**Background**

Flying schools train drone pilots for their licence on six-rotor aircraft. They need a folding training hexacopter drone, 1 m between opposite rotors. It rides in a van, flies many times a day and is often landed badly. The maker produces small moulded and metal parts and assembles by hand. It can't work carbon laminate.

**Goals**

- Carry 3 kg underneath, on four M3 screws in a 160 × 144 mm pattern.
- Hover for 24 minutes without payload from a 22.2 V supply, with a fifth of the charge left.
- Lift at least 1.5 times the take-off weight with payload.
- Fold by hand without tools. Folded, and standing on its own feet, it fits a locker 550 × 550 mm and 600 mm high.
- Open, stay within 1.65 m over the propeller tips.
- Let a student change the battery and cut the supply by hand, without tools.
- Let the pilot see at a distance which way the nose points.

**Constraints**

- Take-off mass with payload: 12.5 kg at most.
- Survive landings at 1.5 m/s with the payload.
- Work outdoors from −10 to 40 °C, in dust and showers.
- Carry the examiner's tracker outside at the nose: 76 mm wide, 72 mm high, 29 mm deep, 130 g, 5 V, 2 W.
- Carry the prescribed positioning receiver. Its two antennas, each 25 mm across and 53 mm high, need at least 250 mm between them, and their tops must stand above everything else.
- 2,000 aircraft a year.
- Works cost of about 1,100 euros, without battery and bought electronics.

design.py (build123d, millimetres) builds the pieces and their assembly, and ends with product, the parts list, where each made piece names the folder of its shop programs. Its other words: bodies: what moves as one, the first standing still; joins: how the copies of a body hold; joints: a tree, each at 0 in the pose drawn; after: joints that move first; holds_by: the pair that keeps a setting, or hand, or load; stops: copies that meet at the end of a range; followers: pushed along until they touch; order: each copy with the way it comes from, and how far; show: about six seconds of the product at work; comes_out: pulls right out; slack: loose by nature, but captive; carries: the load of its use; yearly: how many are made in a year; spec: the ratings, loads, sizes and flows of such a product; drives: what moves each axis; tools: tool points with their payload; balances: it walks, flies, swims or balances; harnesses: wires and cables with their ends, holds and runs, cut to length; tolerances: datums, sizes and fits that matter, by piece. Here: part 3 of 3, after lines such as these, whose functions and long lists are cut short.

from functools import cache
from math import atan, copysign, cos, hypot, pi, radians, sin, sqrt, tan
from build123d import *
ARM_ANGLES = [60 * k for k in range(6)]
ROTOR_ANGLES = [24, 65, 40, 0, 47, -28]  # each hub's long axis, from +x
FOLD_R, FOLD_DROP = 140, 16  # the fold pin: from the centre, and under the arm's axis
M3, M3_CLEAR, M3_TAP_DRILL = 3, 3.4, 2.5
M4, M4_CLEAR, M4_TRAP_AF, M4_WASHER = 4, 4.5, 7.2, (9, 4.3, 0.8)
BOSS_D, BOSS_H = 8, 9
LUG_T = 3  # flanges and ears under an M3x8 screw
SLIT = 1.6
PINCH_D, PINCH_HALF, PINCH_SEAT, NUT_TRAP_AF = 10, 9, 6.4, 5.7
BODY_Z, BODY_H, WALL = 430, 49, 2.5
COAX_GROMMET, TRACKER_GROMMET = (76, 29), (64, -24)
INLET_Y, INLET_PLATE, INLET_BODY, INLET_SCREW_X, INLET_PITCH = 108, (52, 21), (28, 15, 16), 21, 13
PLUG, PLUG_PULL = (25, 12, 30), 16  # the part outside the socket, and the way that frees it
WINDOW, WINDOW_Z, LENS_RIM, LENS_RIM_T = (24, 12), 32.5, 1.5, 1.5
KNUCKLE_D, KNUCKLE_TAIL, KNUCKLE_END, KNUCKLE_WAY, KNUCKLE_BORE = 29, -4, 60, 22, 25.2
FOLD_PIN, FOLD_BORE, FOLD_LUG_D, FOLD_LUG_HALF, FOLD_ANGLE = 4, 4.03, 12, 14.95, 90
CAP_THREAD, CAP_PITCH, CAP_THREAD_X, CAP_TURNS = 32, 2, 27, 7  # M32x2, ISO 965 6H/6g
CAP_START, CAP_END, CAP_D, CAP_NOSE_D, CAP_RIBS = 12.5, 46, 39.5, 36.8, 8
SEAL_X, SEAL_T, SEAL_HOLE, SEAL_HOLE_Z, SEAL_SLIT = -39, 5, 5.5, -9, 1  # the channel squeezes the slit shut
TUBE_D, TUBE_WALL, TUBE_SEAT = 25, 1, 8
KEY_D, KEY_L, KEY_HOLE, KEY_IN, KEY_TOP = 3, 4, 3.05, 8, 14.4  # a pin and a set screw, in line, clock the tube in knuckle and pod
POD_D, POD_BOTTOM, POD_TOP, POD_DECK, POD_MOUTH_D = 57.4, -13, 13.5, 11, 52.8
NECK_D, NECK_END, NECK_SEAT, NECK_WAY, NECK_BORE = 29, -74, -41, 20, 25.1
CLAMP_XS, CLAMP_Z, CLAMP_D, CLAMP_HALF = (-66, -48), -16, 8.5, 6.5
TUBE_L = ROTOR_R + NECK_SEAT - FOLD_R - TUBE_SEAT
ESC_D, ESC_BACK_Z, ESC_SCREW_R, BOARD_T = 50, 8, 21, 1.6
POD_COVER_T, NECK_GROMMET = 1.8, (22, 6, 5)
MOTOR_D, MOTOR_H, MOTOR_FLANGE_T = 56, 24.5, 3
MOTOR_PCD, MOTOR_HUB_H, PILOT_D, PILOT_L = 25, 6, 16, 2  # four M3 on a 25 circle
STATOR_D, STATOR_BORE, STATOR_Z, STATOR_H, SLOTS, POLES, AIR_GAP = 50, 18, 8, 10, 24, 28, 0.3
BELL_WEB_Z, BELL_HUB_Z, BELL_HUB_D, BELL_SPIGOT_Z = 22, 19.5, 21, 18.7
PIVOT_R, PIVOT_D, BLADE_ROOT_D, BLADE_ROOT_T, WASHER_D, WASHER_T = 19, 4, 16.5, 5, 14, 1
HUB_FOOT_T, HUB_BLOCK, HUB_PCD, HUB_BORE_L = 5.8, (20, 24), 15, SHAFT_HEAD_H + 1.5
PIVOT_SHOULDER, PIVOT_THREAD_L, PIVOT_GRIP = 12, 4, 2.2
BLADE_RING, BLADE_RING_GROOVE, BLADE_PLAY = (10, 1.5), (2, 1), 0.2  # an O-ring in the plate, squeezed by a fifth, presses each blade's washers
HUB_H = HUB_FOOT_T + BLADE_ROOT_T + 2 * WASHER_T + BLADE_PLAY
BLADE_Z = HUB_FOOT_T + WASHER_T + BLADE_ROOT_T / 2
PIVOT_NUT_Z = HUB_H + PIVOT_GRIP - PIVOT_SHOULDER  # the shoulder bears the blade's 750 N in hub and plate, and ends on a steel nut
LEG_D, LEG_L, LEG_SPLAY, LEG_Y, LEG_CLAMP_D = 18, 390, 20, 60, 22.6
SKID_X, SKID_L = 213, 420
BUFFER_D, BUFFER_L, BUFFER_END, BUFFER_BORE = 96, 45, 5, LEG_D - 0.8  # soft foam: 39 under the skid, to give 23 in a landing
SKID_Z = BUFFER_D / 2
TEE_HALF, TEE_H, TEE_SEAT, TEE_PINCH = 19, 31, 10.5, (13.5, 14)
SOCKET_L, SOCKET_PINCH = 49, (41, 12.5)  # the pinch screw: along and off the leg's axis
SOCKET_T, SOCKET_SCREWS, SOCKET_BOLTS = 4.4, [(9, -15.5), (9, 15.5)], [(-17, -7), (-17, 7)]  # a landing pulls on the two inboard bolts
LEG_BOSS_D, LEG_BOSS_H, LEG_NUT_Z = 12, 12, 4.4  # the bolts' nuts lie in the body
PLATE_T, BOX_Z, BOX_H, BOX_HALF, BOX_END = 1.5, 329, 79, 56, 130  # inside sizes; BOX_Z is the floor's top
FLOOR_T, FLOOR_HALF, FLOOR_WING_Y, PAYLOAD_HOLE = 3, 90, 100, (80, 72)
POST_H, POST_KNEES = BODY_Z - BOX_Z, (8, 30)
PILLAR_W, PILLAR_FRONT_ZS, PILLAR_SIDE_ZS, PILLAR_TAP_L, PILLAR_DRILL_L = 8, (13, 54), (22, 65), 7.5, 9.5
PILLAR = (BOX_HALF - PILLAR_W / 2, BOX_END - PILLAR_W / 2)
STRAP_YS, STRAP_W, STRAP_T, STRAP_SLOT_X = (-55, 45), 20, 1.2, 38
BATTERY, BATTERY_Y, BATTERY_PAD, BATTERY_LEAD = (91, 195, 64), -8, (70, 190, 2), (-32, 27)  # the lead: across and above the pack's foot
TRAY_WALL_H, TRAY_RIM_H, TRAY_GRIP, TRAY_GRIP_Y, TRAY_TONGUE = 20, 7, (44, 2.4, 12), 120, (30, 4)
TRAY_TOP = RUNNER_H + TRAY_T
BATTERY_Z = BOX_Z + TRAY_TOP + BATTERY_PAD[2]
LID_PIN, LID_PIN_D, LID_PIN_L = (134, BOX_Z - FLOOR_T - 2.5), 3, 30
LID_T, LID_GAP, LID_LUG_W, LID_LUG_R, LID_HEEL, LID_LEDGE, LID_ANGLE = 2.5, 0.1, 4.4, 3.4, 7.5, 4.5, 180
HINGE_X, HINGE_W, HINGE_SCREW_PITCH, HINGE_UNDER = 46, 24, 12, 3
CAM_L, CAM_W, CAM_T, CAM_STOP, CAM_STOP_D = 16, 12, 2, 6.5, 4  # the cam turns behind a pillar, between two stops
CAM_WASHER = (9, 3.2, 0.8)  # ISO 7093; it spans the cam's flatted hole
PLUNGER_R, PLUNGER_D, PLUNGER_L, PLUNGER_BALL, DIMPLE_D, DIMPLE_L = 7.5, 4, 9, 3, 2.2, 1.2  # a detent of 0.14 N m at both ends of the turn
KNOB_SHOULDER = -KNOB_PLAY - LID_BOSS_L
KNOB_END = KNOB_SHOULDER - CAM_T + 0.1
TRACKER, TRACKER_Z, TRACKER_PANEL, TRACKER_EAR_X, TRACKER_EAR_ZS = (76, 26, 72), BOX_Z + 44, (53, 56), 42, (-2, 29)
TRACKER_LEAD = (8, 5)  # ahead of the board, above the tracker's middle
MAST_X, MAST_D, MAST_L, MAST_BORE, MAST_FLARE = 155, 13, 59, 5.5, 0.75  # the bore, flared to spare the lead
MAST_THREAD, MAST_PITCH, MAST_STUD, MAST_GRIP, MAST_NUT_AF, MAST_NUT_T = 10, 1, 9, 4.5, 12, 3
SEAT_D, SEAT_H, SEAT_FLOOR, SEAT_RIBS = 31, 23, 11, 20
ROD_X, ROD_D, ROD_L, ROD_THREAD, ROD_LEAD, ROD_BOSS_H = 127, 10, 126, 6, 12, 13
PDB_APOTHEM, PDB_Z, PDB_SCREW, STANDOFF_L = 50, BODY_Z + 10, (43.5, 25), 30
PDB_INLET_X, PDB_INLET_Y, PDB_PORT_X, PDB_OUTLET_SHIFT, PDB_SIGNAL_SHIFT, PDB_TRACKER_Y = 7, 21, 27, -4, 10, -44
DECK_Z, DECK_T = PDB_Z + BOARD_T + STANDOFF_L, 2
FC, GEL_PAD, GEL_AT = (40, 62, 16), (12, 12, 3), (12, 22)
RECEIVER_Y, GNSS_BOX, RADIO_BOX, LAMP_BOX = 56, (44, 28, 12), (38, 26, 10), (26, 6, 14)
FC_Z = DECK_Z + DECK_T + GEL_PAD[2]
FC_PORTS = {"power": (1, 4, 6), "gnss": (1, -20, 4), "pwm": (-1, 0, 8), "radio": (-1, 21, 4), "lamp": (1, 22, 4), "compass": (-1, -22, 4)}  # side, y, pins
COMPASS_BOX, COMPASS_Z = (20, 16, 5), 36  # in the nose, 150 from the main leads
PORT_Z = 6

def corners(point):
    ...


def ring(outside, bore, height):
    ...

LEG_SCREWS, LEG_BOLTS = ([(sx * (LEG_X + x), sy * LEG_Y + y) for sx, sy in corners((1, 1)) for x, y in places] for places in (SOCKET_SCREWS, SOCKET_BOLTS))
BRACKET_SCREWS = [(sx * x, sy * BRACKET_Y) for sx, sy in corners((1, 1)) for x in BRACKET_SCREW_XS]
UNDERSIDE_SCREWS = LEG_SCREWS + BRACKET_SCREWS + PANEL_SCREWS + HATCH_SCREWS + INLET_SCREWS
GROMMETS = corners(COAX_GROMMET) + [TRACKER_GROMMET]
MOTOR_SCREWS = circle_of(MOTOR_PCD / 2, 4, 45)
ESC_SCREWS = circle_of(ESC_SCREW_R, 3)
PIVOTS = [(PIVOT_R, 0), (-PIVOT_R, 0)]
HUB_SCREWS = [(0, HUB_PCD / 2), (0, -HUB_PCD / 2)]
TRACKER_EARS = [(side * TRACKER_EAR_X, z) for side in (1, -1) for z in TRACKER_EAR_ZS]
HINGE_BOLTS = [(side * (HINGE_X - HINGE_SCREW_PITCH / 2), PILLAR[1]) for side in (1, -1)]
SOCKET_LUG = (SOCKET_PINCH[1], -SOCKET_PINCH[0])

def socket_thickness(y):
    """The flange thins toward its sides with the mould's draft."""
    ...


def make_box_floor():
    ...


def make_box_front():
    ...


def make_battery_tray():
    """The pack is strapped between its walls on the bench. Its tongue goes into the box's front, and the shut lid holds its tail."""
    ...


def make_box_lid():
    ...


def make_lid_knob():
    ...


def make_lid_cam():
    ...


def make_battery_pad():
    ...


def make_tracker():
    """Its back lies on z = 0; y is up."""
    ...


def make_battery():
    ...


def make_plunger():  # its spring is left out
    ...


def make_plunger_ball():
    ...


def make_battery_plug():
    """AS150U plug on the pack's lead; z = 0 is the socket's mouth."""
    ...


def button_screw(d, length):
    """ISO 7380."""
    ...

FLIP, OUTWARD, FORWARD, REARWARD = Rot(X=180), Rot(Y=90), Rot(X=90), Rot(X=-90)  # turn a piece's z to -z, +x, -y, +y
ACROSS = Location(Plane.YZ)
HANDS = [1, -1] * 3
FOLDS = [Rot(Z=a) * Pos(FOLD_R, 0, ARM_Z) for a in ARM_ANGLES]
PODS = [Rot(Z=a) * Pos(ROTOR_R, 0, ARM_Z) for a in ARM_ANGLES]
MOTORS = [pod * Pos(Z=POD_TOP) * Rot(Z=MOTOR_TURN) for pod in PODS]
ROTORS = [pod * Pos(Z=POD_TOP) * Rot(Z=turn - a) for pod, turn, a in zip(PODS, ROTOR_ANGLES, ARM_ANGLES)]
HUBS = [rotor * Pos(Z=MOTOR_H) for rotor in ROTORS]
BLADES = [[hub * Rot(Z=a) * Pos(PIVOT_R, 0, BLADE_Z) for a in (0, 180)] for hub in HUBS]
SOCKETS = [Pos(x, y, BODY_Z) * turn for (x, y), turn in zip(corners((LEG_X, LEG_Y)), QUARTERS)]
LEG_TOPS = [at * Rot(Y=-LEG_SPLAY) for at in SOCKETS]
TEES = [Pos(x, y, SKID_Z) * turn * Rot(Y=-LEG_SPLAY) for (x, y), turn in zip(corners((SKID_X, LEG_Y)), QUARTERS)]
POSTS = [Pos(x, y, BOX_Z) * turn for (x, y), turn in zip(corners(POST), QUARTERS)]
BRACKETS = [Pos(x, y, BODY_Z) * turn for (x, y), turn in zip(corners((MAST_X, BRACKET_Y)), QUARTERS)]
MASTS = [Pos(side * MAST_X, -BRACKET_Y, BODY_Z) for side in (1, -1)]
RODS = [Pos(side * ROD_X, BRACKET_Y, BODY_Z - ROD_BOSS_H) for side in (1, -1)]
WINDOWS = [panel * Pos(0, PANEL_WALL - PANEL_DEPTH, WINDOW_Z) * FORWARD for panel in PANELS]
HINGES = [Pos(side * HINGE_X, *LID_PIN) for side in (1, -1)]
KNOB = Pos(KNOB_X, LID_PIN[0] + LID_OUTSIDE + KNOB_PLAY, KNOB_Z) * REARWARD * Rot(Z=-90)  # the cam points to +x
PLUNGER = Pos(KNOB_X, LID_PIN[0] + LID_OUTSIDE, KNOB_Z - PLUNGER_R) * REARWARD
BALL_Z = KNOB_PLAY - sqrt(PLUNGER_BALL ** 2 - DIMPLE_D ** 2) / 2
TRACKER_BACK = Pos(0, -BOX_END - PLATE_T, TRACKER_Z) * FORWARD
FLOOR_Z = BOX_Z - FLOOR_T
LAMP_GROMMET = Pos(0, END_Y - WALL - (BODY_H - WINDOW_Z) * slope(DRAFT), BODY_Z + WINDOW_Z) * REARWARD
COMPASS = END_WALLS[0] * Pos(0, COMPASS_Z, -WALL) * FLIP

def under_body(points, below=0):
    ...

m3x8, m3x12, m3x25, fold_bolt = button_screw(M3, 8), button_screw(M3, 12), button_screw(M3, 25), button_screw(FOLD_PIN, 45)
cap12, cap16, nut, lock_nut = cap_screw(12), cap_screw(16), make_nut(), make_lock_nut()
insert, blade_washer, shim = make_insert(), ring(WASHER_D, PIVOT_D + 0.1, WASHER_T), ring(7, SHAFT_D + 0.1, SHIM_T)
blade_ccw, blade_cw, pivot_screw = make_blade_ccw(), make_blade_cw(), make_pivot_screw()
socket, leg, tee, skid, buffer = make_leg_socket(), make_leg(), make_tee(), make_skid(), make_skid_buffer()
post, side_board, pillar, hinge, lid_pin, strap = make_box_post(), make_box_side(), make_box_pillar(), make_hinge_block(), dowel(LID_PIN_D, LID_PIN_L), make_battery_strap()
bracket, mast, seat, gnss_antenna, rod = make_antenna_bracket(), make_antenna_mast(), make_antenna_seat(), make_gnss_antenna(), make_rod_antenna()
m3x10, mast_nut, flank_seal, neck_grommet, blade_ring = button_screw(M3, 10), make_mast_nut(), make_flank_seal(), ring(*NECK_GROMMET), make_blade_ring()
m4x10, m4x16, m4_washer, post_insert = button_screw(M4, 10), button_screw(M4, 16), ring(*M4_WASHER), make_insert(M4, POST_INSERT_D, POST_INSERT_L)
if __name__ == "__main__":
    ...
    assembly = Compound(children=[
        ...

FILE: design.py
        *[at * Pos(x, y, z) * blade_washer for at in HUBS for x, y in PIVOTS for z in (HUB_FOOT_T, BLADE_Z + BLADE_ROOT_T / 2)],  # Friction washer
        *[at * Pos(x, y, HUB_H + (BLADE_RING_GROOVE[1] - BLADE_PLAY) / 2) * blade_ring for at in HUBS for x, y in PIVOTS],  # Blade O-ring
        *[at * blade_ccw for pair in BLADES[0::2] for at in pair],  # Propeller blade CCW
        *[at * blade_cw for pair in BLADES[1::2] for at in pair],  # Propeller blade CW
        *[at * socket for at in LEG_TOPS],  # Leg socket
        *[at * Pos(x, y, -socket_thickness(y)) * FLIP * m3x10 for at in SOCKETS for x, y in SOCKET_SCREWS],  # Leg socket screw
        *[at * Pos(x, y, -socket_thickness(y)) * FLIP * m4_washer for at in SOCKETS for x, y in SOCKET_BOLTS],  # Leg bolt washer
        *[at * Pos(x, y, -socket_thickness(y) - M4_WASHER[2]) * FLIP * m4x16 for at in SOCKETS for x, y in SOCKET_BOLTS],  # Leg bolt
        *[Pos(x, y, BODY_Z + LEG_NUT_Z) * lock_nut for x, y in LEG_BOLTS],  # Leg bolt nut
        *[at * Pos(SOCKET_LUG[0], -PINCH_SEAT, SOCKET_LUG[1]) * FORWARD * cap16 for at in LEG_TOPS],  # Leg pinch screw
        *[at * Pos(SOCKET_LUG[0], PINCH_SEAT, SOCKET_LUG[1]) * REARWARD * nut for at in LEG_TOPS],  # Leg pinch nut
        *[at * Pos(Z=TEE_SEAT) * leg for at in TEES],  # Leg
        *[at * tee for at in TEES],  # Tee
        *[at * ACROSS * Pos(side * TEE_PINCH[0], TEE_PINCH[1], PINCH_SEAT) * cap16 for at in TEES for side in (1, -1)],  # Tee screw
        *[at * ACROSS * Pos(side * TEE_PINCH[0], TEE_PINCH[1], -PINCH_SEAT) * FLIP * nut for at in TEES for side in (1, -1)],  # Tee nut
        *[Pos(side * SKID_X, SKID_L / 2, SKID_Z) * FORWARD * skid for side in (1, -1)],  # Skid
        *[Pos(side * SKID_X, -SKID_L / 2 - BUFFER_END, SKID_Z) * REARWARD * buffer for side in (1, -1)],  # Front skid buffer
        *[Pos(side * SKID_X, SKID_L / 2 + BUFFER_END, SKID_Z) * FORWARD * buffer for side in (1, -1)],  # Rear skid buffer
        *[at * post for at in POSTS],  # Box post
        *[at * end * post_insert for at in POSTS for end in (Pos(Z=POST_H), FLIP)],  # Post insert
        *[at * Pos(Z=POST_H + BOSS_H) * m4x16 for at in POSTS],  # Upper post screw
        *[at * Pos(Z=-FLOOR_T) * FLIP * m4x10 for at in POSTS],  # Lower post screw
        Pos(Z=FLOOR_Z) * make_box_floor(),  # Box floor-1
        *[Rot(Z=a) * Pos(BOX_HALF, 0, BOX_Z) * ACROSS * side_board for a in (0, 180)],  # Box side
        Pos(0, -BOX_END, BOX_Z) * FORWARD * make_box_front(),  # Box front-1
        *[Pos(x, y, BOX_Z) * pillar for x, y in corners(PILLAR)],  # Box pillar
        *[Pos(x, y, FLOOR_Z) * FLIP * m3x8 for x, y in corners(PILLAR)[2:]],  # Box floor screw
        *[Rot(Z=a) * Pos(BOX_HALF + PLATE_T, y, BOX_Z + z) * OUTWARD * m3x8 for a in (0, 180) for y in (PILLAR[1], -PILLAR[1]) for z in PILLAR_SIDE_ZS],  # Box side screw
        *[Pos(x, -BOX_END - PLATE_T, BOX_Z + z) * FORWARD * m3x8 for x in (PILLAR[0], -PILLAR[0]) for z in PILLAR_FRONT_ZS],  # Box front screw
        *[at * hinge for at in HINGES],  # Hinge block
        *[Pos(x, y, LID_PIN[1] - HINGE_UNDER) * FLIP * m3x12 for x, y in corners(PILLAR)[:2]],  # Hinge screw
        *[Pos(x, y, LID_PIN[1] - HINGE_UNDER) * FLIP * m3x8 for x, y in HINGE_BOLTS],  # Inner hinge screw

        *[Pos(side * (HINGE_X + HINGE_W / 2 - LID_PIN_L), *LID_PIN) * Rot(Y=side * 90) * lid_pin for side in (1, -1)],  # Lid pin
        Pos(0, *LID_PIN) * make_box_lid(),  # Box lid-1
        KNOB * make_lid_knob(),  # Lid knob-1
        PLUNGER * make_plunger(),  # Detent plunger-1
        PLUNGER * Pos(Z=BALL_Z) * make_plunger_ball(),  # Detent ball-1
        KNOB * Pos(Z=KNOB_SHOULDER - CAM_T) * make_lid_cam(),  # Lid cam-1
        KNOB * Pos(Z=KNOB_SHOULDER - CAM_T) * FLIP * ring(*CAM_WASHER),  # Cam washer-1
        KNOB * Pos(Z=KNOB_SHOULDER - CAM_T - CAM_WASHER[2]) * FLIP * button_screw(M3, 6),  # Cam screw-1
        Pos(Z=BOX_Z) * make_battery_tray(),  # Battery tray-1
        Pos(0, BATTERY_Y, BOX_Z + TRAY_TOP) * make_battery_pad(),  # Non-slip pad-1
        Pos(0, BATTERY_Y, BATTERY_Z) * make_battery(),  # Battery-1
        Pos(0, INLET_Y, BODY_Z - LUG_T) * make_battery_plug(),  # Battery plug-1
        *[Pos(0, y, BOX_Z + TRAY_TOP) * strap for y in STRAP_YS],  # Strap
        TRACKER_BACK * make_tracker(),  # Tracker-1
        *[TRACKER_BACK * Pos(x, y, LUG_T) * m3x8 for x, y in TRACKER_EARS],  # Tracker screw
        *[TRACKER_BACK * Pos(x, y, -PLATE_T) * FLIP * nut for x, y in TRACKER_EARS],  # Tracker nut
        *[at * bracket for at in BRACKETS],  # Antenna bracket
        *[at * m3x8 for at in under_body(BRACKET_SCREWS, LUG_T)],  # Bracket screw
        *[at * mast for at in MASTS],  # Antenna mast
        *[at * Pos(Z=z) * mast_nut for z in (-MAST_GRIP - MAST_NUT_T, MAST_L + MAST_GRIP) for at in MASTS],  # Mast nut
        *[at * Pos(Z=MAST_L) * seat for at in MASTS],  # Antenna seat
        *[at * Pos(Z=MAST_L + SEAT_FLOOR) * gnss_antenna for at in MASTS],  # Positioning antenna
        *[at * rod for at in RODS],  # Radio antenna
    ])


# ---- The product

UP, DOWN, FRONT, REAR, RIGHT, LEFT = [0, 0, 1], [0, 0, -1], [0, -1, 0], [0, 1, 0], [1, 0, 0], [-1, 0, 0]
ARMS = range(1, 7)
HOVER_TORQUE, PEAK_TORQUE, TOP_RPM, PEAK_THRUST, PAYLOAD_KG = 0.44, 0.7, 5600, 35, 3
LANDING_LOAD = 212  # on each leg, landing at 1.5 m/s with the payload
TRAY_TRAVEL = 2 * BOX_END + TRAY_TONGUE[1]


def point(place, x=0, y=0, z=0):
    return [round(v, 3) for v in (place * Pos(x, y, z)).position]


def way(place, x=0, y=0, z=0):
    return [round(v, 6) for v in (place * Pos(x, y, z)).position - place.position]


def each(name, count, n=1):
    """The copies of a piece that belong to the n-th arm or leg, if each has so many."""
    return [f"{name}-{(n - 1) * count + k + 1}" for k in range(count)]


def one(n, *names):
    return [f"{name}-{n}" for name in names]


def blades_of(n):
    return each("Propeller blade CCW" if n % 2 else "Propeller blade CW", 2, (n + 1) // 2)


def put(copies, side=None, travel=25):
    copies = [copies] if isinstance(copies, str) else copies
    return {"put": copies, "from": side, "travel": travel} if side else {"put": copies}


def group(name, *steps):
    return {"group": name, "steps": list(steps)}


def thread(male, d, pitch, start, end):
    return {"male": male, "d": d, "pitch": pitch, "from": list(start), "to": list(end)}


def tapped(ends):
    return [thread(False, M3, 0.5, start, end) for start, end in ends]


def made(folder, material, finish, threads=None):
    return {"folder": folder, "material": material, "finish": finish, **({"threads": threads} if threads else {})}


def unit(name, finish, material, grams, **more):
    return {"bought": name, "finish": finish, "material": material, "grams": grams, **more}


def carbon_tube(d, length, finish, more=""):
    grams = round(1.55e-3 * pi * (d - TUBE_WALL) * TUBE_WALL * length)
    return unit(f"roll-wrapped 3K twill carbon fibre tube {d} x {d - 2 * TUBE_WALL}, cut to {length}{more}", finish, "carbon fibre", grams)


NYLON, WROUGHT, DIE_CAST, LAMINATE = "PA6-GF30", "aluminium 6061-T6", "aluminium A380", "phenolic laminate"
BLACK, CARBON, COATED = "#1d1f23 plastic", "#26282b paint", "#191a1d paint"
STATOR = "wound stator 5010, 24 slots, 335 rpm/V, with three 2 mm gold contact pins, for a brushless outrunner motor 22.2 V 600 W"
SPRING_PLUNGER = "smooth spring plunger 4 x 9 with 3 mm ball, stroke 0.9, 12 to 22 N"
# Screws in metal threads and plain nuts are set with medium thread lock; those through ASA have a nylon patch instead.
# The mast nuts clamp nylon against the mast's shoulders and take 2 N m.
# Stator and winding are one bought unit, as are a bearing's two rings; its balls are left out
# Disc springs are drawn as flat rings of their fitted height
# Each bell is balanced with its magnets and shaft to ISO 21940 G6.3 (1.3 g mm with the propeller) by epoxy putty under its web.
# Blades are paired by their moment, and each propeller is trimmed on a balancer and changed as a whole. Putty and trim aren't drawn
PIECES = {
    "Body": made("body", NYLON, BLACK),
    "Canopy": made("canopy", "ASA", "white plastic"),
    "Canopy gasket": made("canopy_gasket", "foam", "black rubber"),
    "Bottom cover": made("bottom_cover", NYLON, BLACK),
    "Bottom gasket": made("bottom_gasket", "foam", "black rubber"),
    "End panel": made("end_panel", "ASA", "#34373b plastic"),
    "Camera blank": made("window_insert", "PC", "black plastic"),
    "Lamp lens": made("window_insert", "PC", "clear"),
    "Power board": made("power_board", "FR4", "green plastic"),
    "Deck": made("deck", LAMINATE, BLACK),
    "Arm root": made("arm_root", NYLON, BLACK),
    "Root seal": made("root_seal", "foam", "dark grey plastic"),
    "Flank seal": made("flank_seal", "foam", "black rubber"),
    "Knuckle": made("knuckle", NYLON, BLACK, [thread(True, CAP_THREAD, CAP_PITCH, (CAP_THREAD_X, 0, 0), (KNUCKLE_END, 0, 0))]),
    "Lock cap": made("lock_cap", NYLON, BLACK, [thread(False, CAP_THREAD, CAP_PITCH, (0, 0, CAP_THREAD_X), (0, 0, CAP_END))]),
    "Pod": made("pod", DIE_CAST, COATED, tapped([((x, y, ESC_BACK_Z), (x, y, POD_TOP)) for x, y in ESC_SCREWS] + [((x, SLIT / 2, CLAMP_Z), (x, CLAMP_HALF, CLAMP_Z)) for x in CLAMP_XS]
                                                + [((NECK_SEAT - KEY_IN, 0, NECK_D / 2), (NECK_SEAT - KEY_IN, 0, NECK_BORE / 2))])),
    "Pod cover": made("pod_cover", NYLON, BLACK),
    "Speed controller": made("speed_controller", "FR4", "green plastic"),
    "Thermal pad": made("thermal_pad", "silicone", "#8fa6c4 plastic"),
    "Motor base": made("motor_base", DIE_CAST, "#3a3d42 paint", tapped([((x, y, 0), (x, y, MOTOR_HUB_H)) for x, y in MOTOR_SCREWS])),
    "Bell": made("bell", DIE_CAST, COATED, tapped([((x, y, MOTOR_H), (x, y, BELL_HUB_Z)) for x, y in HUB_SCREWS])),
    "Motor shaft": made("motor_shaft", "stainless steel 420", "stainless steel"),
    "Propeller hub": made("propeller_hub", DIE_CAST, "aluminium"),
    "Hub plate": made("hub_plate", DIE_CAST, "aluminium"),
    "Propeller blade CCW": made("blade_ccw", NYLON, "#74777e plastic"),
    "Propeller blade CW": made("blade_cw", NYLON, "#74777e plastic"),
    "Leg socket": made("leg_socket", NYLON, BLACK),
    "Tee": made("tee", NYLON, BLACK),
    "Front skid buffer": made("skid_buffer", "foam", "#ee3f3f plastic"),
    "Rear skid buffer": made("skid_buffer", "foam", "black rubber"),
    "Box post": made("box_post", NYLON, BLACK),
    "Box floor": made("box_floor", WROUGHT, COATED, tapped([((x, y, 0), (x, y, FLOOR_T)) for x, y in HINGE_BOLTS])),
    "Box side": made("box_side", WROUGHT, COATED),
    "Box front": made("box_front", WROUGHT, "#2e3337 paint"),
    "Box pillar": made("box_pillar", WROUGHT, COATED, tapped(
        [((0, -PILLAR_W / 2, z), (0, PILLAR_W / 2, z)) for z in PILLAR_FRONT_ZS] + [((-PILLAR_W / 2, 0, z), (PILLAR_W / 2, 0, z)) for z in PILLAR_SIDE_ZS]
        + [((0, 0, 0), (0, 0, PILLAR_TAP_L))])),
    "Battery tray": made("battery_tray", NYLON, BLACK),
    "Hinge block": made("hinge_block", "aluminium 6063-T6", COATED),
    "Box lid": made("box_lid", NYLON, BLACK),
    "Lid knob": made("lid_knob", WROUGHT, COATED, tapped([((0, 0, KNOB_END), (0, 0, KNOB_END + PILLAR_TAP_L))])),
    "Lid cam": made("lid_cam", "stainless steel 304", "stainless steel"),
    "Non-slip pad": made("battery_pad", "foam", "black rubber"),
    "Antenna bracket": made("antenna_bracket", NYLON, BLACK, [thread(False, ROD_THREAD, 1, (ROD_X - MAST_X, 0, 0), (ROD_X - MAST_X, 0, -ROD_BOSS_H))]),
    "Antenna mast": made("antenna_mast", WROUGHT, CARBON, [thread(True, MAST_THREAD, MAST_PITCH, (0, 0, -2), (0, 0, -MAST_STUD)),
                                                           thread(True, MAST_THREAD, MAST_PITCH, (0, 0, MAST_L + 2), (0, 0, MAST_L + MAST_STUD))]),
    "Antenna seat": made("antenna_seat", NYLON, "#3a3f46 plastic"),
    "Arm tube": carbon_tube(TUBE_D, TUBE_L, CARBON, f", two {KEY_HOLE} holes drilled in line"),
    "Leg": carbon_tube(LEG_D, LEG_L, COATED),
    "Skid": carbon_tube(LEG_D, SKID_L, COATED),
    "Stator": unit(STATOR, "steel", "electrical steel M270-35A", 78),
    "Stator winding": unit(STATOR, "copper", "copper", 34),
    "Magnet rotor": unit("outrunner motor rotor ring 56 x 16 with 28 neodymium magnets", "black paint", "steel", 38),
    "Battery": unit("lithium polymer battery 6S 22.2 V 22 Ah 25C with protection board, thermistor and AS150U lead", "#30343a plastic", "plastic", 2500),
    "Battery socket": unit("AS150U anti-spark panel socket, 70 A lasting, 150 A peak", "black plastic", "PA6", 24),
    "Battery plug": unit("AS150U anti-spark plug, 70 A lasting, 150 A peak", "black plastic", "PA6", 16),
    "Flight controller": unit("flight controller 5 V 2.5 W with gyroscopes, accelerometers and barometer", "#b9bcc2 plastic", "ABS", 60),
    "Positioning receiver": unit("two-antenna RTK GNSS receiver 5 V 1 W", "#2a2c30 plastic", "ABS", 25),
    "Radio receiver": unit("2.4 GHz control and telemetry receiver 5 V 0.8 W", "#2a2c30 plastic", "ABS", 15),
    "Status lamp": unit("RGB status LED module 5 V 0.5 W with lead", "white plastic", "PC", 5),
    "Compass": unit("three-axis compass module 5 V 0.05 W with lead", "#2a2c30 plastic", "ABS", 4),
    "Vent membrane": unit("vent patch 16 mm: waterproof air-permeable membrane on polyester fleece, with an adhesive rim", "black fabric", "PET", 0.1),
    "Tracker": unit("flight examination tracker 5 V 2 W with lead", "#5f6d82 plastic", "ASA", 130),
    "Positioning antenna": unit("helical GNSS antenna 25 x 53 with coax lead", "#15171c plastic", "ASA", 20),
    "Radio antenna": unit("2.4 GHz rod antenna, M6 stud, with coax lead", "black plastic", "TPU", 12, threads=[thread(True, ROD_THREAD, 1, (0, 0, 0), (0, 0, ROD_BOSS_H - 1))]),
    "Heading sleeve": unit("heat-shrink sleeve 30 mm, red", "#ee3f3f plastic", "polyolefin", 3),
    "Strap": unit("hook-and-loop strap 20 x 400", "black fabric", "fabric", 8),
    "Damping pad": unit("self-adhesive silicone gel pad 12 x 12 x 3", "#6f9bd1 plastic", "silicone", 0.5),
    "Grommet": unit("rubber grommet 5 x 8 for 2.5 mm panels", "black rubber", "rubber EPDM", 0.4),
    "Neck grommet": unit("rubber plug grommet 6 x 22 x 5", "black rubber", "rubber EPDM", 2),
    "Mast nut": unit("thin hexagon nut M10 x 1, 12 across flats, 3 high, A2", "stainless steel", "stainless steel 304", 1.2,
                     threads=[thread(False, MAST_THREAD, MAST_PITCH, (0, 0, 0), (0, 0, MAST_NUT_T))]),
    "Friction washer": unit("nylon washer 4.1 x 14 x 1", "white plastic", "PA6", 0.2),
    "Fold disc spring": unit("two nested disc springs 12 x 4.2 x 0.6, free height 1.6, 1030 N at 1.3", "blackened steel", "stainless spring steel 301", 0.9),
    "Phase bush": unit("silicone sealing bush 1.8 x 4.2 x 6 with collar", "black rubber", "silicone", 0.1),
    "Phase socket": unit("gold-plated lamella contact socket for a 2 mm pin, 25 A lasting", "brass", "brass C360", 0.2),
    "Standoff": unit("hexagon spacer M3 x 30, male and female", "aluminium", "aluminium", 2,
                     threads=[thread(True, M3, 0.5, (0, 0, 0), (0, 0, -6)), thread(False, M3, 0.5, (0, 0, STANDOFF_L), (0, 0, STANDOFF_L - 8))]),
    "Fold bolt": unit("button head bolt M4 x 45 with plain shank, A2", "stainless steel", "stainless steel 304", 5, threads=[thread(True, FOLD_PIN, 0.7, (0, 0, -35), (0, 0, -45))]),
    "Pivot screw with thread lock": unit("shoulder screw 4 x 12, M3, A2-70", "stainless steel", "stainless steel 304", 2,
                                         threads=[thread(True, M3, 0.5, (0, 0, -PIVOT_SHOULDER), (0, 0, -PIVOT_SHOULDER - PIVOT_THREAD_L))]),
    "Detent plunger": unit(SPRING_PLUNGER, "stainless steel", "stainless steel 304", 0.5),
    "Detent ball": unit(SPRING_PLUNGER, "stainless steel", "stainless steel 420", 0.1),
    "Cam washer": unit("large washer 3.2 x 9 x 0.8, A2", "stainless steel", "stainless steel 304", 0.35),
    "Shaft shim": unit("shim washer 5 x 7 x 0.5", "stainless steel", "stainless steel 304", 0.1),
    **{name: {"bought": kind} for kind, names in {
        "INSERT M3x5": ["Floor insert", "Boss insert", "Root insert", "Canopy insert"],
        "INSERT M4x8": ["Post insert"],
        "BEARING 695": ["Bearing outer ring", "Bearing inner ring"],
    }.items() for name in names},
    "Box front screw": {"bought": "ISO7380 M3x8", "finish": "blackened steel", "material": "stainless steel 304"},
    "Pod locating screw": {"bought": "ISO4026 M3x4", "finish": "blackened steel", "material": "stainless steel 304"},
    "Blade O-ring": {"bought": "ORING 10x1.5", "material": "rubber EPDM"},
    **{name: {"bought": kind, "finish": "stainless steel", "material": "stainless steel 304"} for kind, names in {
        "ISO7380 M3x8": ["Canopy screw", "Bottom cover screw", "Panel screw", "Socket screw", "Deck screw", "Upper root screw", "Lower root screw", "Motor screw with thread lock",
                         "Inner hinge screw", "Box floor screw", "Box side screw", "Tracker screw", "Bracket screw"],
        "ISO7380 M3x6": ["Cam screw"],
        "ISO7380 M3x10": ["Leg socket screw"],
        "ISO7380 M3x12": ["Hinge screw"],
        "ISO7380 M3x20": ["Hub screw with thread lock"],
        "ISO7380 M3x25": ["Pod cover screw"],
        "ISO7380 M4x10": ["Lower post screw"],
        "ISO7380 M4x16": ["Upper post screw", "Leg bolt"],
        "ISO7089 M4": ["Leg bolt washer"],
        "ISO4762 M3x12": ["Pod clamp screw"],
        "ISO4762 M3x16": ["Leg pinch screw", "Tee screw"],
        "ISO4032 M3": ["Leg pinch nut", "Tee nut", "Pivot nut", "Tracker nut"],
        "ISO10511 M4": ["Fold nut", "Leg bolt nut"],
        "ISO2338 3x4": ["Tube pin"],
        "ISO2338 3x30": ["Lid pin"],
        "DIN6799 4": ["Shaft clip"],
    }.items() for name in names},
}


def arm_bodies(n):
    sleeve = one(n - 4, "Heading sleeve") if n > 4 else []
    return {
        f"arm {n}": one(n, "Knuckle", "Arm tube", "Pod", "Neck grommet", "Thermal pad", "Speed controller", "Pod cover", "Motor base", "Stator", "Stator winding") + sleeve
        + one(n, "Tube pin", "Pod locating screw") + each("Phase bush", 3, n) + each("Phase socket", 3, n)
        + each("Pod clamp screw", 2, n) + each("Pod cover screw", 3, n) + each("Motor screw with thread lock", 4, n) + each("Bearing outer ring", 2, n),
        f"cap {n}": one(n, "Lock cap"),
        f"rotor {n}": one(n, "Bell", "Magnet rotor", "Motor shaft", "Shaft shim", "Shaft clip", "Propeller hub", "Hub plate") + each("Bearing inner ring", 2, n)
        + each("Hub screw with thread lock", 2, n) + each("Pivot screw with thread lock", 2, n) + each("Pivot nut", 2, n) + each("Friction washer", 4, n) + each("Blade O-ring", 2, n),
        f"blade {n}a": blades_of(n)[:1],
        f"blade {n}b": blades_of(n)[1:],
    }


def stowed(n):
    """The hub stands across the arm, both blades point inboard and the cap is backed off."""
    turn = (ARM_ANGLES[n - 1] + 90 - ROTOR_ANGLES[n - 1]) * HANDS[n - 1] % 360
    return {f"rotor {n}": turn, f"blade {n}a": 90, f"blade {n}b": -90, f"lock {n}": 360 * CAP_TURNS}


def arm_joints(n):
    fold, washers = FOLDS[n - 1], each("Friction washer", 4, n)[1::2]
    return [
        {"name": f"fold {n}", "type": "hinge", "on": "frame", "moves": f"arm {n}", "at": point(fold, z=-FOLD_DROP), "axis": way(fold, y=1), "range": [0, FOLD_ANGLE],
         "after": stowed(n), "holds_by": one(n, "Lock cap", "Arm root")},  # the cap holds it spread; the disc springs' friction holds it folded
        {"name": f"lock {n}", "type": "screw", "on": f"arm {n}", "moves": f"cap {n}", "at": point(fold, x=CAP_THREAD_X), "axis": way(fold, x=1), "pitch": CAP_PITCH,
         "range": [0, 360 * (KNUCKLE_END - CAP_THREAD_X) / CAP_PITCH], "comes_out": True, "holds_by": one(n, "Lock cap", "Arm root")},
        {"name": f"rotor {n}", "type": "hinge", "on": f"arm {n}", "moves": f"rotor {n}", "at": point(ROTORS[n - 1], z=STATOR_Z), "axis": [0, 0, HANDS[n - 1]]},
        *[{"name": f"blade {n}{ab}", "type": "hinge", "on": f"rotor {n}", "moves": f"blade {n}{ab}", "at": point(at), "axis": UP, "range": [-90, 90], "holds_by": [washer, copy]}  # an O-ring presses them; no stop ends the range
          for ab, at, washer, copy in zip("ab", BLADES[n - 1], washers, blades_of(n))],
    ]


def arm_joins(n):
    return [
        *[[copy, f"Arm root-{n}", "press"] for copy in each("Root insert", 2, n) + one(n, "Canopy insert")],  # knurled and set with heat
        *[[copy, f"Arm root-{n}", "glue"] for copy in one(n, "Root seal") + each("Flank seal", 2, n)],
        [*one(n, "Neck grommet", "Pod"), "press"],
        [*one(n, "Arm tube", "Knuckle"), "glue"],
        [*one(n, "Tube pin", "Knuckle"), "press"],
        [*one(n, "Pod", "Arm tube"), "clamp"],
        [*one(n, "Stator", "Motor base"), "glue"],
        *[[copy, f"Motor base-{n}", "press"] for copy in each("Phase bush", 3, n)],
        *[[copy, f"Speed controller-{n}", "solder"] for copy in each("Phase socket", 3, n)],
        [*one(n, "Magnet rotor", "Bell"), "glue"],
        [*one(n, "Motor shaft", "Bell"), "press"],  # down to its head, with retaining compound
        *[[copy, f"Motor base-{n}", "glue"] for copy in each("Bearing outer ring", 2, n)],  # retaining compound
        *[[f"Motor shaft-{n}", copy, "press"] for copy in each("Bearing inner ring", 2, n)],  # ground to k5, a push fit; bell and clip locate the rings
        *([[f"Heading sleeve-{n - 4}", f"Arm tube-{n}", "press"]] if n > 4 else []),  # shrunk on with heat
    ]


def arm_order(n):
    fold = FOLDS[n - 1]
    out, inward, across, back = way(fold, x=1), way(fold, x=-1), way(fold, y=1), way(fold, y=-1)
    lower, upper = map(list, zip(each("Bearing outer ring", 2, n), each("Bearing inner ring", 2, n)))
    return [
        group(f"bell {n}", put(f"Bell-{n}"), put(f"Motor shaft-{n}", UP, 30), put(f"Magnet rotor-{n}", DOWN), put(upper, DOWN, 30)),  # each bearing is pressed by its inner ring
        group(f"motor {n}", put(f"Motor base-{n}"), put(lower, DOWN, 10), put(each("Phase bush", 3, n), UP), put(one(n, "Stator", "Stator winding"), UP, 35),
              put(f"@bell {n}", UP, 30), put(f"Shaft shim-{n}", DOWN, 15), put(f"Shaft clip-{n}", way(MOTORS[n - 1], x=-1), 40)),
        group(f"controller {n}", put(f"Speed controller-{n}"), put(each("Phase socket", 3, n), DOWN)),
        group(f"power unit {n}", put(f"Pod-{n}"), put(f"Neck grommet-{n}", inward, 45), put(f"@motor {n}", UP), put(each("Motor screw with thread lock", 4, n), DOWN, 40), put(f"Thermal pad-{n}", DOWN, 40),
              put(f"@controller {n}", DOWN, 40)),
        group(f"boom {n}", put(f"Knuckle-{n}"), put(f"Arm tube-{n}", out, 60), put(f"Tube pin-{n}", UP, 10)),
        group(f"arm {n}", put(f"Arm root-{n}"), put(each("Root insert", 2, n), DOWN, 10), put(f"Canopy insert-{n}", UP, 10),
              put(f"Flank seal-{2 * n - 1}", back), put(f"Flank seal-{2 * n}", across), put(f"@boom {n}", DOWN, 50),
              put(f"Fold disc spring-{2 * n - 1}", back), put(f"Fold bolt-{n}", back, 55), put(f"Fold disc spring-{2 * n}", across), put(f"Fold nut-{n}", across, 15),
              put(f"Lock cap-{n}", out, TUBE_L + 10), *([put(f"Heading sleeve-{n - 4}", out, TUBE_L)] if n > 4 else []),
              put(f"@power unit {n}", out, 40), put(f"Pod locating screw-{n}", UP), put(each("Pod clamp screw", 2, n), back), put(f"Root seal-{n}", DOWN, 55),
              put(f"Pod cover-{n}", DOWN, 30), put(each("Pod cover screw", 3, n), DOWN, 35)),
        put(f"@arm {n}", out, 60), put(each("Upper root screw", 2, n), UP), put(each("Lower root screw", 2, n), DOWN),
    ]


def propeller_order(n):
    washers = each("Friction washer", 4, n)
    return [
        group(f"propeller {n}", put(f"Propeller hub-{n}"), put(each("Pivot nut", 2, n), DOWN), put(washers[0::2], UP), put(blades_of(n), UP), put(washers[1::2], UP),
              put(each("Blade O-ring", 2, n), UP), put(f"Hub plate-{n}", UP), put(each("Pivot screw with thread lock", 2, n), UP)),
        put(f"@propeller {n}", UP), put(each("Hub screw with thread lock", 2, n), UP, 30),
    ]


def gear_order(side, legs):
    """One skid with its rear and front leg."""
    rear, front = legs
    tee = TEES[rear - 1]
    return [
        *[put(f"Leg socket-{n}", DOWN) for n in legs],
        *[put([copy for n in legs for copy in each(name, 2, n)], DOWN) for name in ("Leg socket screw", "Leg bolt washer", "Leg bolt")],
        group(f"skid {side}", put(f"Skid-{side}"), put(f"Tee-{rear}", REAR, SKID_L / 2), put(f"Tee-{front}", FRONT, SKID_L / 2),
              put([f"Leg-{n}" for n in legs], way(tee, z=1), 30), put([copy for n in legs for copy in each("Tee nut", 2, n)], way(tee, x=-1)),
              put([copy for n in legs for copy in each("Tee screw", 2, n)], way(tee, x=1)),
              put(f"Front skid buffer-{side}", FRONT, BUFFER_L), put(f"Rear skid buffer-{side}", REAR, BUFFER_L)),
        put(f"@skid {side}", way(tee, z=-1), SOCKET_L),
        *[step for n in legs for step in (put(f"Leg pinch nut-{n}", way(SOCKETS[n - 1], y=1), 10), put(f"Leg pinch screw-{n}", way(SOCKETS[n - 1], y=-1)))],
    ]


ORDER = [
    put("Body-1"), put(each("Floor insert", len(UNDERSIDE_SCREWS)), DOWN, 10), put(each("Boss insert", 16), UP, BODY_H), put(each("Grommet", 5), DOWN, 10), put("Grommet-6", REAR, 10),
    put(each("Leg bolt nut", len(LEG_BOLTS)), UP, BODY_H), put("Vent membrane-1", FRONT), put("Vent membrane-2", REAR), put("Compass-1", REAR, 15),
    put("Battery socket-1", DOWN), put(each("Socket screw", 2), DOWN), put("Power board-1", UP, BODY_H), put(each("Standoff", 4), UP, BODY_H),
    *[step for n in range(1, 5) for step in (
        group(f"post {n}", put(f"Box post-{n}"), put(f"Post insert-{2 * n - 1}", UP, 10), put(f"Post insert-{2 * n}", DOWN, 10)),
        put(f"@post {n}", DOWN), put(f"Upper post screw-{n}", UP, 60))],
    *[step for n in ARMS for step in arm_order(n)],
    put("Deck-1", UP), put(each("Deck screw", 4), UP), put(each("Damping pad", 4), UP), put("Flight controller-1", UP), put(["Positioning receiver-1", "Radio receiver-1"], UP),
    group("nose", put("End panel-1"), put("Camera blank-1", REAR, 45)), put("@nose", FRONT), put(each("Panel screw", 2, 2), DOWN),
    group("tail", put("End panel-2"), put("Lamp lens-1", FRONT, 45), put("Status lamp-1", FRONT, 45)), put("@tail", REAR), put(each("Panel screw", 2), DOWN),
    group("hatch", put("Bottom cover-1"), put("Bottom gasket-1", UP)), put("@hatch", DOWN), put(each("Bottom cover screw", 4), DOWN),
    put(each("Antenna bracket", 4), DOWN), put(each("Bracket screw", 8), DOWN, 35), put(each("Radio antenna", 2), DOWN), put(each("Mast nut", 2), DOWN), put(each("Antenna mast", 2), UP),
    put(each("Antenna seat", 2), UP), put(each("Mast nut", 2, 2), UP), put(each("Positioning antenna", 2), UP),
    *gear_order(1, (1, 4)), *gear_order(2, (2, 3)),
    group("lid", put("Box lid-1"), put(["Detent plunger-1", "Detent ball-1"], REAR), put("Lid knob-1", REAR), put("Lid cam-1", FRONT), put("Cam washer-1", FRONT), put("Cam screw-1", FRONT)),
    group("box front", put("Box front-1"), put("Tracker-1", FRONT), put(each("Tracker screw", 4), FRONT, 40), put(each("Tracker nut", 4), REAR)),
    group("battery box", put("Box floor-1"), put(each("Box pillar", 4), UP), put(each("Box floor screw", 2), DOWN), put(each("Hinge block", 2), DOWN),
          put(each("Hinge screw", 2), DOWN), put(each("Inner hinge screw", 2), DOWN), put("Box side-1", RIGHT), put(each("Box side screw", 4), RIGHT),
          put("Box side-2", LEFT), put(each("Box side screw", 4, 2), LEFT), put("@box front", FRONT), put(each("Box front screw", 4), FRONT, 40)),
    {"put": ["@battery box"], "path": [[0, 0, -90], [0, 300, 0]]}, put(each("Lower post screw", 4), DOWN),
    group("pack", put("Battery tray-1"), put("Non-slip pad-1", UP), put("Battery-1", UP), {"put": each("Strap", 2), "in_place": "threaded"}), put("@pack", REAR, TRAY_TRAVEL),
    put("Battery plug-1", DOWN, PLUG_PULL),
    {"put": ["@lid"], "path": [[0, 0, 7], [-6.5, 0, 0], [0, 40, 0]]}, put("Lid pin-1", RIGHT, 35), put("Lid pin-2", LEFT, 35),
    put("Canopy gasket-1", UP), put("Canopy-1", UP, 80), put(each("Canopy screw", 6), UP),
    *[step for n in ARMS for step in propeller_order(n)],
]

# Rails. 22.2 V from the battery, 37 A in a hover, 58 A with the payload, 140 A for seconds: battery lead, AS150U socket, main lead, power board.
#   5 V, 1.5 A from the power board's converter behind a 2 A fuse: the flight controller, which feeds both receivers, the compass and the lamp.
#   5 V, 0.4 A for the tracker from a second converter with its own fuse, so that a fault outside the hull leaves the flight controller running.
#   12 V and 3.3 V, 30 mA, from the regulators on each speed controller.
# Motor n: its stator's three pins plug into speed controller n. That has its supply (15 A lasting, 27 A peak), its throttle and its hand from the power board by "Arm n".
#   The hand wire is open at sockets 1, 3 and 5 and grounded at 2, 4 and 6, where the controller reverses its phase order: any arm fits any place.
#   The controller reads its own shunt, holds the current to 27 A and stops a blocked motor.
# Positioning and radio antennas: their receivers by coax. Receivers, lamp and the battery's volts and amps: the flight controller.
# Sealant fills each grommet round its lead, beds each motor on its pod and covers the controllers' wire joints. The pod drains round its cover.
# No brakes or encoders: the controllers sense the back EMF. The radio link disarms the motors; the battery plug cuts the supply.

COAX = {"kind": "coax", "d": 1.8, "from": "antenna", "to": "receiver"}
LINK = [("+5V", "red", 0.3), ("TX>RX", "white", 0.01), ("RX>TX", "yellow", 0.01), ("GND", "black", 0.3)]
I2C = [("+5V", "red", 0.1), ("SCL", "white", 0.01), ("SDA", "yellow", 0.01), ("GND", "black", 0.1)]
RECEIVER_Z = DECK_Z + DECK_T


def on_board(ref, n=None, **more):
    return {"board": f"Speed controller-{n}" if n else "Power board-1", "ref": ref, **more}


def flank_port(copy, side, at, pins, **more):
    return {"on": copy, "by": f"JST GH {pins}", "at": at, "out": [side, 0, 0], "row": REAR, **more}


def controller_port(name):
    side, y, pins = FC_PORTS[name]
    return flank_port("Flight controller-1", side, [side * FC[0] / 2, y, FC_Z + PORT_Z], pins, keyed="each lead reaches its own socket")


def pin_to_pin(first, second, nets):
    return [[net, f"{first}.{k}", f"{second}.{k}", f"AWG28 silicone {colour}", amps] for k, (net, colour, amps) in enumerate(nets, 1)]


def power_pair(plus, minus, size, amps, net="VBAT"):
    return [[net, *plus, f"{size} silicone red", amps], ["GND", *minus, f"{size} silicone black", amps]]


def arm_harness(n):
    """Made up with both plugs. Its bare ends go out through the tube and are soldered to the controller below the pod; the slit seal goes on last."""
    fold, inward, fitted = FOLDS[n - 1], way(FOLDS[n - 1], x=-1), {"after": f"@arm {n}", "keyed": "each lead reaches its own socket"}
    return {"name": f"Arm {n}", "after": f"Pod clamp screw-{2 * n}",
            "ends": {"supply": on_board("J1", n), "throttle": on_board("J2", n), "outlet": on_board(f"J1{n}", **fitted), "signal": on_board(f"J2{n}", **fitted)},
            "holds": {"neck": {"by": f"Neck grommet-{n}", "at": point(PODS[n - 1], NECK_SEAT + NECK_GROMMET[2] / 2), "along": inward},
                      "seal": {"by": f"Root seal-{n}", "after": f"Root seal-{n}", "at": point(fold, SEAL_X + SEAL_T / 2, 0, SEAL_HOLE_Z), "along": inward}},
            "runs": [["supply", 34, "neck"], ["throttle", 34, "neck"], {"via": ["neck", 385, point(fold, 30, 0, -4), "seal"], "cover": "braid"},
                     ["seal", 42, "outlet"], ["seal", 55, "signal"]],
            "wires": power_pair(("outlet.2", "supply.2"), ("outlet.1", "supply.1"), "AWG16", 15, "VBAT>BAT")
            + pin_to_pin("signal", "throttle", [(f"PWM{n}>PWM", "white", 0.01), ("GND", "black", 0.01), ("GND>HAND" if HANDS[n - 1] < 0 else f"OPEN{n}>HAND", "yellow", 0.01)])}


def coax_harness(name, receiver, n, antenna, outside, top):
    """From an antenna, under the body, up through a grommet to a receiver's lid; n is 1 on the right."""
    side, end = 3 - 2 * n, 1 if antenna["at"][1] > 0 else -1
    x, y = side * COAX_GROMMET[0], end * COAX_GROMMET[1]
    return {"name": f"{name} {n}", "after": f"{name}-{n}",
            "ends": {"antenna": {"on": f"{name}-{n}", "by": "lead", **antenna},
                     "receiver": {"on": receiver, "by": "U.FL", "at": [side * 12, end * (RECEIVER_Y + 6), RECEIVER_Z + top], "out": UP, "exit": [side, 0, 0]}},
            "holds": {"grommet": {"by": "glue", "on": f"Grommet-{GROMMETS.index((x, y)) + 1}", "at": [x, y, BODY_Z + WALL / 2], "along": UP}},
            "runs": [["antenna", *outside, "grommet", 110, [x - side * 10, y + end * 12, DECK_Z], "receiver"]], "cables": [COAX]}


def receiver_harness(copy, port, size, y):
    side = FC_PORTS[port][0]
    return {"name": f"{copy[:-2]} link", "after": copy,
            "ends": {"receiver": flank_port(copy, side, [side * size[0] / 2, y, RECEIVER_Z + PORT_Z], 4), "controller": controller_port(port)},
            "runs": [{"via": ["receiver", 50, "controller"], "cover": "twisted"}], "wires": pin_to_pin("controller", "receiver", LINK)}


def controller_harness(name, ref, port, nets):
    return {"name": name, "after": "Flight controller-1", "ends": {"board": on_board(ref), "controller": controller_port(port)},
            "runs": [["board", 50, [FC_PORTS[port][0] * (PDB_PORT_X + 9), 0, DECK_Z], "controller"]], "wires": pin_to_pin("board", "controller", nets)}


SIDE_TIE = [BOX_HALF + PLATE_T + 1.6, -102, BOX_Z + BOX_H / 2 + 12]
HARNESSES = [
    *[arm_harness(n) for n in ARMS],
    {"name": "Battery lead", "after": "Battery plug-1",
     "ends": {"pack": {"on": "Battery-1", "by": "lead", "at": [BATTERY_LEAD[0], BATTERY_Y + BATTERY[1] / 2, BATTERY_Z + BATTERY_LEAD[1]], "out": REAR, "row": RIGHT, "pitch": 7},
              "plug": {"on": "Battery socket-1", "drawn": "Battery plug-1", "by": "AS150", "at": [0, INLET_Y, BODY_Z - LUG_T - PLUG[2]], "out": DOWN, "row": RIGHT}},
     "runs": [["pack", 72, "plug"]], "wires": power_pair(("pack.1", "plug.1"), ("pack.2", "plug.2"), "AWG8", 58, "BAT")},
    {"name": "Main lead", "after": "Power board-1",
     "ends": {"socket": {"on": "Battery socket-1", "by": "solder", "at": [0, INLET_Y, BODY_Z + INLET_BODY[2]], "out": UP, "row": RIGHT, "pitch": INLET_PITCH}, "board": on_board("J1")},
     "runs": [["socket", 115, [0, INLET_Y - 20, DECK_Z - 6], [0, PDB_INLET_Y + 22, DECK_Z - 8], "board"]],
     "wires": power_pair(("socket.1", "board.1"), ("socket.2", "board.2"), "AWG8", 58, "BAT")},
    controller_harness("Controller supply", "J2", "power", [("+5V", "red", 0.6)] * 2 + [("CURRENT", "white", 0.01), ("VOLTS", "yellow", 0.01)] + [("GND", "black", 0.6)] * 2),
    controller_harness("Throttles", "J3", "pwm", [(f"PWM{n}", "white", 0.01) for n in ARMS] + [("GND", "black", 0.03)] * 2),
    receiver_harness("Positioning receiver-1", "gnss", GNSS_BOX, -RECEIVER_Y),
    receiver_harness("Radio receiver-1", "radio", RADIO_BOX, RECEIVER_Y),
    *[coax_harness("Positioning antenna", "Positioning receiver-1", n, {"at": point(mast, z=MAST_L + SEAT_FLOOR), "out": DOWN},
                   [200, point(mast, z=-MAST_STUD), [side * 115, -32, BODY_Z - 34]], GNSS_BOX[2]) for n, side, mast in zip((1, 2), (1, -1), MASTS)],
    *[coax_harness("Radio antenna", "Radio receiver-1", n, {"at": point(rod, 0, -ROD_D / 2, -ROD_LEAD), "out": FRONT},
                   [80, [side * 100, 24, BODY_Z - 28]], RADIO_BOX[2]) for n, side, rod in zip((1, 2), (1, -1), RODS)],
    {"name": "Lamp lead", "after": "@tail",
     "ends": {"lamp": {"on": "Status lamp-1", "by": "lead", "at": point(WINDOWS[1], z=-LENS_RIM_T - LAMP_BOX[1]), "out": FRONT, "row": RIGHT, "pitch": 1},
              "controller": {**controller_port("lamp"), "fitted_in_place": True}},
     "holds": {"grommet": {"by": "glue", "on": "Grommet-6", "at": point(LAMP_GROMMET, z=WALL / 2), "along": FRONT},
               "deck": {"by": "tape", "on": "Deck-1", "at": [24, RECEIVER_Y + 8, RECEIVER_Z + 1.2], "along": FRONT}},
     "runs": [{"via": ["lamp", 21, "grommet", 85, [20, 105, DECK_Z], "deck", 65, [42, 32, FC_Z + PORT_Z], "controller"], "cover": "twisted"}],
     "wires": pin_to_pin("controller", "lamp", I2C)},

    {"name": "Compass lead", "after": "Positioning receiver-1",
     "ends": {"compass": {"on": "Compass-1", "by": "lead", "at": point(COMPASS, z=COMPASS_BOX[2]), "out": REAR, "row": LEFT, "pitch": 1}, "controller": controller_port("compass")},
     "holds": {"deck": {"by": "tape", "on": "Deck-1", "at": [-25, -RECEIVER_Y - 8, RECEIVER_Z + 1.2], "along": REAR}},
     "runs": [{"via": ["compass", 75, [-20, -100, DECK_Z], "deck", 65, [-42, -32, FC_Z + PORT_Z], "controller"], "cover": "twisted"}],
     "wires": pin_to_pin("controller", "compass", I2C)},
    {"name": "Tracker lead", "after": "Lower post screw-4",
     "ends": {"tracker": {"on": "Tracker-1", "by": "lead", "at": point(TRACKER_BACK, TRACKER[0] / 2, *TRACKER_LEAD[::-1]), "out": RIGHT}, "board": on_board("J4", fitted_in_place=True)},
     "holds": {"side": {"tie": "Box side-1", "at": SIDE_TIE, "along": REAR}, "grommet": {"by": "glue", "on": "Grommet-5", "at": [*TRACKER_GROMMET, BODY_Z + WALL / 2], "along": UP}},
     "runs": [["tracker", 60, [BOX_HALF + 4, -BOX_END - 4, TRACKER_Z + 2], "side", 112, [BOX_HALF + 5, -45, BOX_Z + 66], "grommet", 100, [34, -38, BODY_Z + 32], "board"]],
     "cables": [{"kind": "2x0.14 cable", "d": 3, "from": "tracker", "to": "board", "cores": [["AUX", "1", "1", "red", 0.4], ["GND", "2", "2", "black", 0.4]]}]},
]

product = {
    "name": "Folding training hexacopter drone, 1 m wheelbase",
    "yearly": 2000,
    "pieces": PIECES,
    "bodies": {"frame": ["Body-1"], **{name: copies for n in ARMS for name, copies in arm_bodies(n).items()},
               "lid": ["Box lid-1", "Detent plunger-1"], "knob": ["Lid knob-1", "Lid cam-1", "Cam washer-1", "Cam screw-1"], "ball": ["Detent ball-1"],
               "tray": ["Battery tray-1", "Non-slip pad-1", "Battery-1", *each("Strap", 2)], "plug": ["Battery plug-1"]},
    "joins": [
        *[[copy, "Body-1", "press"] for copy in each("Floor insert", len(UNDERSIDE_SCREWS)) + each("Boss insert", 16)],  # knurled and set with heat
        *[[copy, f"Box post-{n}", "press"] for n in range(1, 5) for copy in each("Post insert", 2, n)],  # knurled and set with heat
        *[join for n in ARMS for join in arm_joins(n)],
        *[[*one(n, holder, "Leg"), "clamp"] for n in range(1, 5) for holder in ("Leg socket", "Tee")],
        *[[f"Tee-{n}", f"Skid-{side}", "clamp"] for n, side in ((1, 1), (2, 2), (3, 2), (4, 1))],
        *[[*one(n, name, "Skid"), "glue"] for n in (1, 2) for name in ("Front skid buffer", "Rear skid buffer")],  # stretched over the tube
        *[[pad, other, "glue"] for pad in each("Damping pad", 4) for other in ("Deck-1", "Flight controller-1")],
        *[[*one(n, "Positioning antenna", "Antenna seat"), "glue"] for n in (1, 2)],
        *[[*one(n, "Lid pin", "Hinge block"), "press"] for n in (1, 2)],
        *[[strap, "Battery-1", "tie"] for strap in each("Strap", 2)],  # drawn tight and closed by hook and loop
        ["Battery socket-1", "Body-1", "glue"],  # screwed, and bedded in sealant
        ["Positioning receiver-1", "Deck-1", "glue"], ["Radio receiver-1", "Deck-1", "glue"], ["Non-slip pad-1", "Battery tray-1", "glue"],  # double-sided tape
        *[[copy, "Body-1", "glue"] for copy in each("Vent membrane", 2) + ["Compass-1"]], ["Detent plunger-1", "Box lid-1", "glue"],
        ["Camera blank-1", "End panel-1", "glue"], ["Lamp lens-1", "End panel-2", "glue"], ["Status lamp-1", "Lamp lens-1", "glue"],
    ],
    "joints": [
        *[joint for n in ARMS for joint in arm_joints(n)],
        {"name": "lid", "type": "hinge", "on": "frame", "moves": "lid", "at": [0, *LID_PIN], "axis": LEFT, "range": [0, LID_ANGLE], "after": {"knob": 90}, "holds_by": "hand"},
        {"name": "knob", "type": "hinge", "on": "lid", "moves": "knob", "at": point(KNOB), "axis": REAR, "range": [0, 90], "holds_by": ["Detent ball-1", "Lid knob-1"]},
        {"name": "detent", "type": "slide", "on": "lid", "moves": "ball", "at": point(PLUNGER, z=BALL_Z), "axis": FRONT, "range": [0, round(PLUNGER_BALL / 2 + BALL_Z, 2)]},
        {"name": "tray", "type": "slide", "on": "frame", "moves": "tray", "at": [0, TRAY_GRIP_Y, BOX_Z], "axis": REAR, "range": [0, TRAY_TRAVEL], "comes_out": True,
         "after": {"knob": 90, "lid": LID_ANGLE, "plug": PLUG_PULL}},
        {"name": "plug", "type": "slide", "on": "tray", "moves": "plug", "at": [0, INLET_Y, BODY_Z], "axis": DOWN, "range": [0, PLUG_PULL], "comes_out": True, "slack": True,
         "holds_by": ["Battery plug-1", "Battery socket-1"]},  # pulled, it hangs on the pack's lead
    ],
    "stops": [*[{"joint": f"fold {n}", "at": angle, "between": one(n, "Knuckle", "Arm root")} for n in ARMS for angle in (0, FOLD_ANGLE)],
              *[{"joint": f"lock {n}", "at": 0, "between": one(n, "Lock cap", "Arm root")} for n in ARMS],
              {"joint": "lid", "at": 0, "between": ["Box lid-1", "Box pillar-1"]}, {"joint": "lid", "at": LID_ANGLE, "between": ["Box lid-1", "Box floor-1"]},
              *[{"joint": "knob", "at": angle, "between": ["Lid cam-1", "Box lid-1"]} for angle in (0, 90)],
              {"joint": "tray", "at": 0, "between": ["Battery tray-1", "Box front-1"]}, {"joint": "plug", "at": 0, "between": ["Battery plug-1", "Battery socket-1"]}],
    "followers": [{"joint": "detent", "between": ["Detent ball-1", "Lid knob-1"], "toward": -1}],
    "drives": [{"joint": f"rotor {n}", "by": one(n, "Stator", "Magnet rotor"), "rated": HOVER_TORQUE, "peak": PEAK_TORQUE, "speed": 6 * TOP_RPM, "brake": False} for n in ARMS],
    "tools": [{"on": "Box floor-1", "at": [0, 0, FLOOR_Z], "payload_kg": PAYLOAD_KG}],
    "balances": True,
    # Each pivot's shoulder fits both hub and plate, so their holes are closely placed.
    "tolerances": {name: {"datums": [[PIVOT_R / 2, 0, 0], [PIVOT_R, 0, z]], "features": [{"at": [x, y, z], "position": 0.04} for x, y in PIVOTS]}
                   for name, z in (("Propeller hub", (PIVOT_NUT_Z + HUB_FOOT_T) / 2), ("Hub plate", PIVOT_GRIP / 2))},
    "harnesses": HARNESSES,
    "order": ORDER,
    "show": [
        {"light": True, "seconds": 0.5},
        {"move": {f"rotor {n}": 1800 for n in ARMS}, "seconds": 3, "steady": True},
        {"move": {f"rotor {n}": 1800 + stowed(n)[f"rotor {n}"] for n in ARMS}, "seconds": 0.7},
        {"move": {joint: angle for n in ARMS for joint, angle in stowed(n).items() if joint != f"rotor {n}"}, "seconds": 1},
        {"move": {f"fold {n}": FOLD_ANGLE for n in ARMS}, "seconds": 1.5},
    ],
    "carries": [{"on": ["Box floor-1"], "newtons": 10 * PAYLOAD_KG}],
    "spec": {"grams": 7500,  # an estimate: frame 2.6 kg, power units 2.0, avionics 0.4, battery 2.5
             "size": [None, None, 553], "volts": 22.2, "watts": 830, "run_hours": 0.4, "rpm": TOP_RPM, "use": "outdoor", "celsius": [-10, 40],
             "loads": [{"on": "Pod-1", "newtons": PEAK_THRUST, "way": UP, "at": point(MOTORS[0])},
                       {"on": "Skid-1", "newtons": 2 * LANDING_LOAD, "way": UP, "at": [SKID_X, 0, SKID_Z]}]},
}
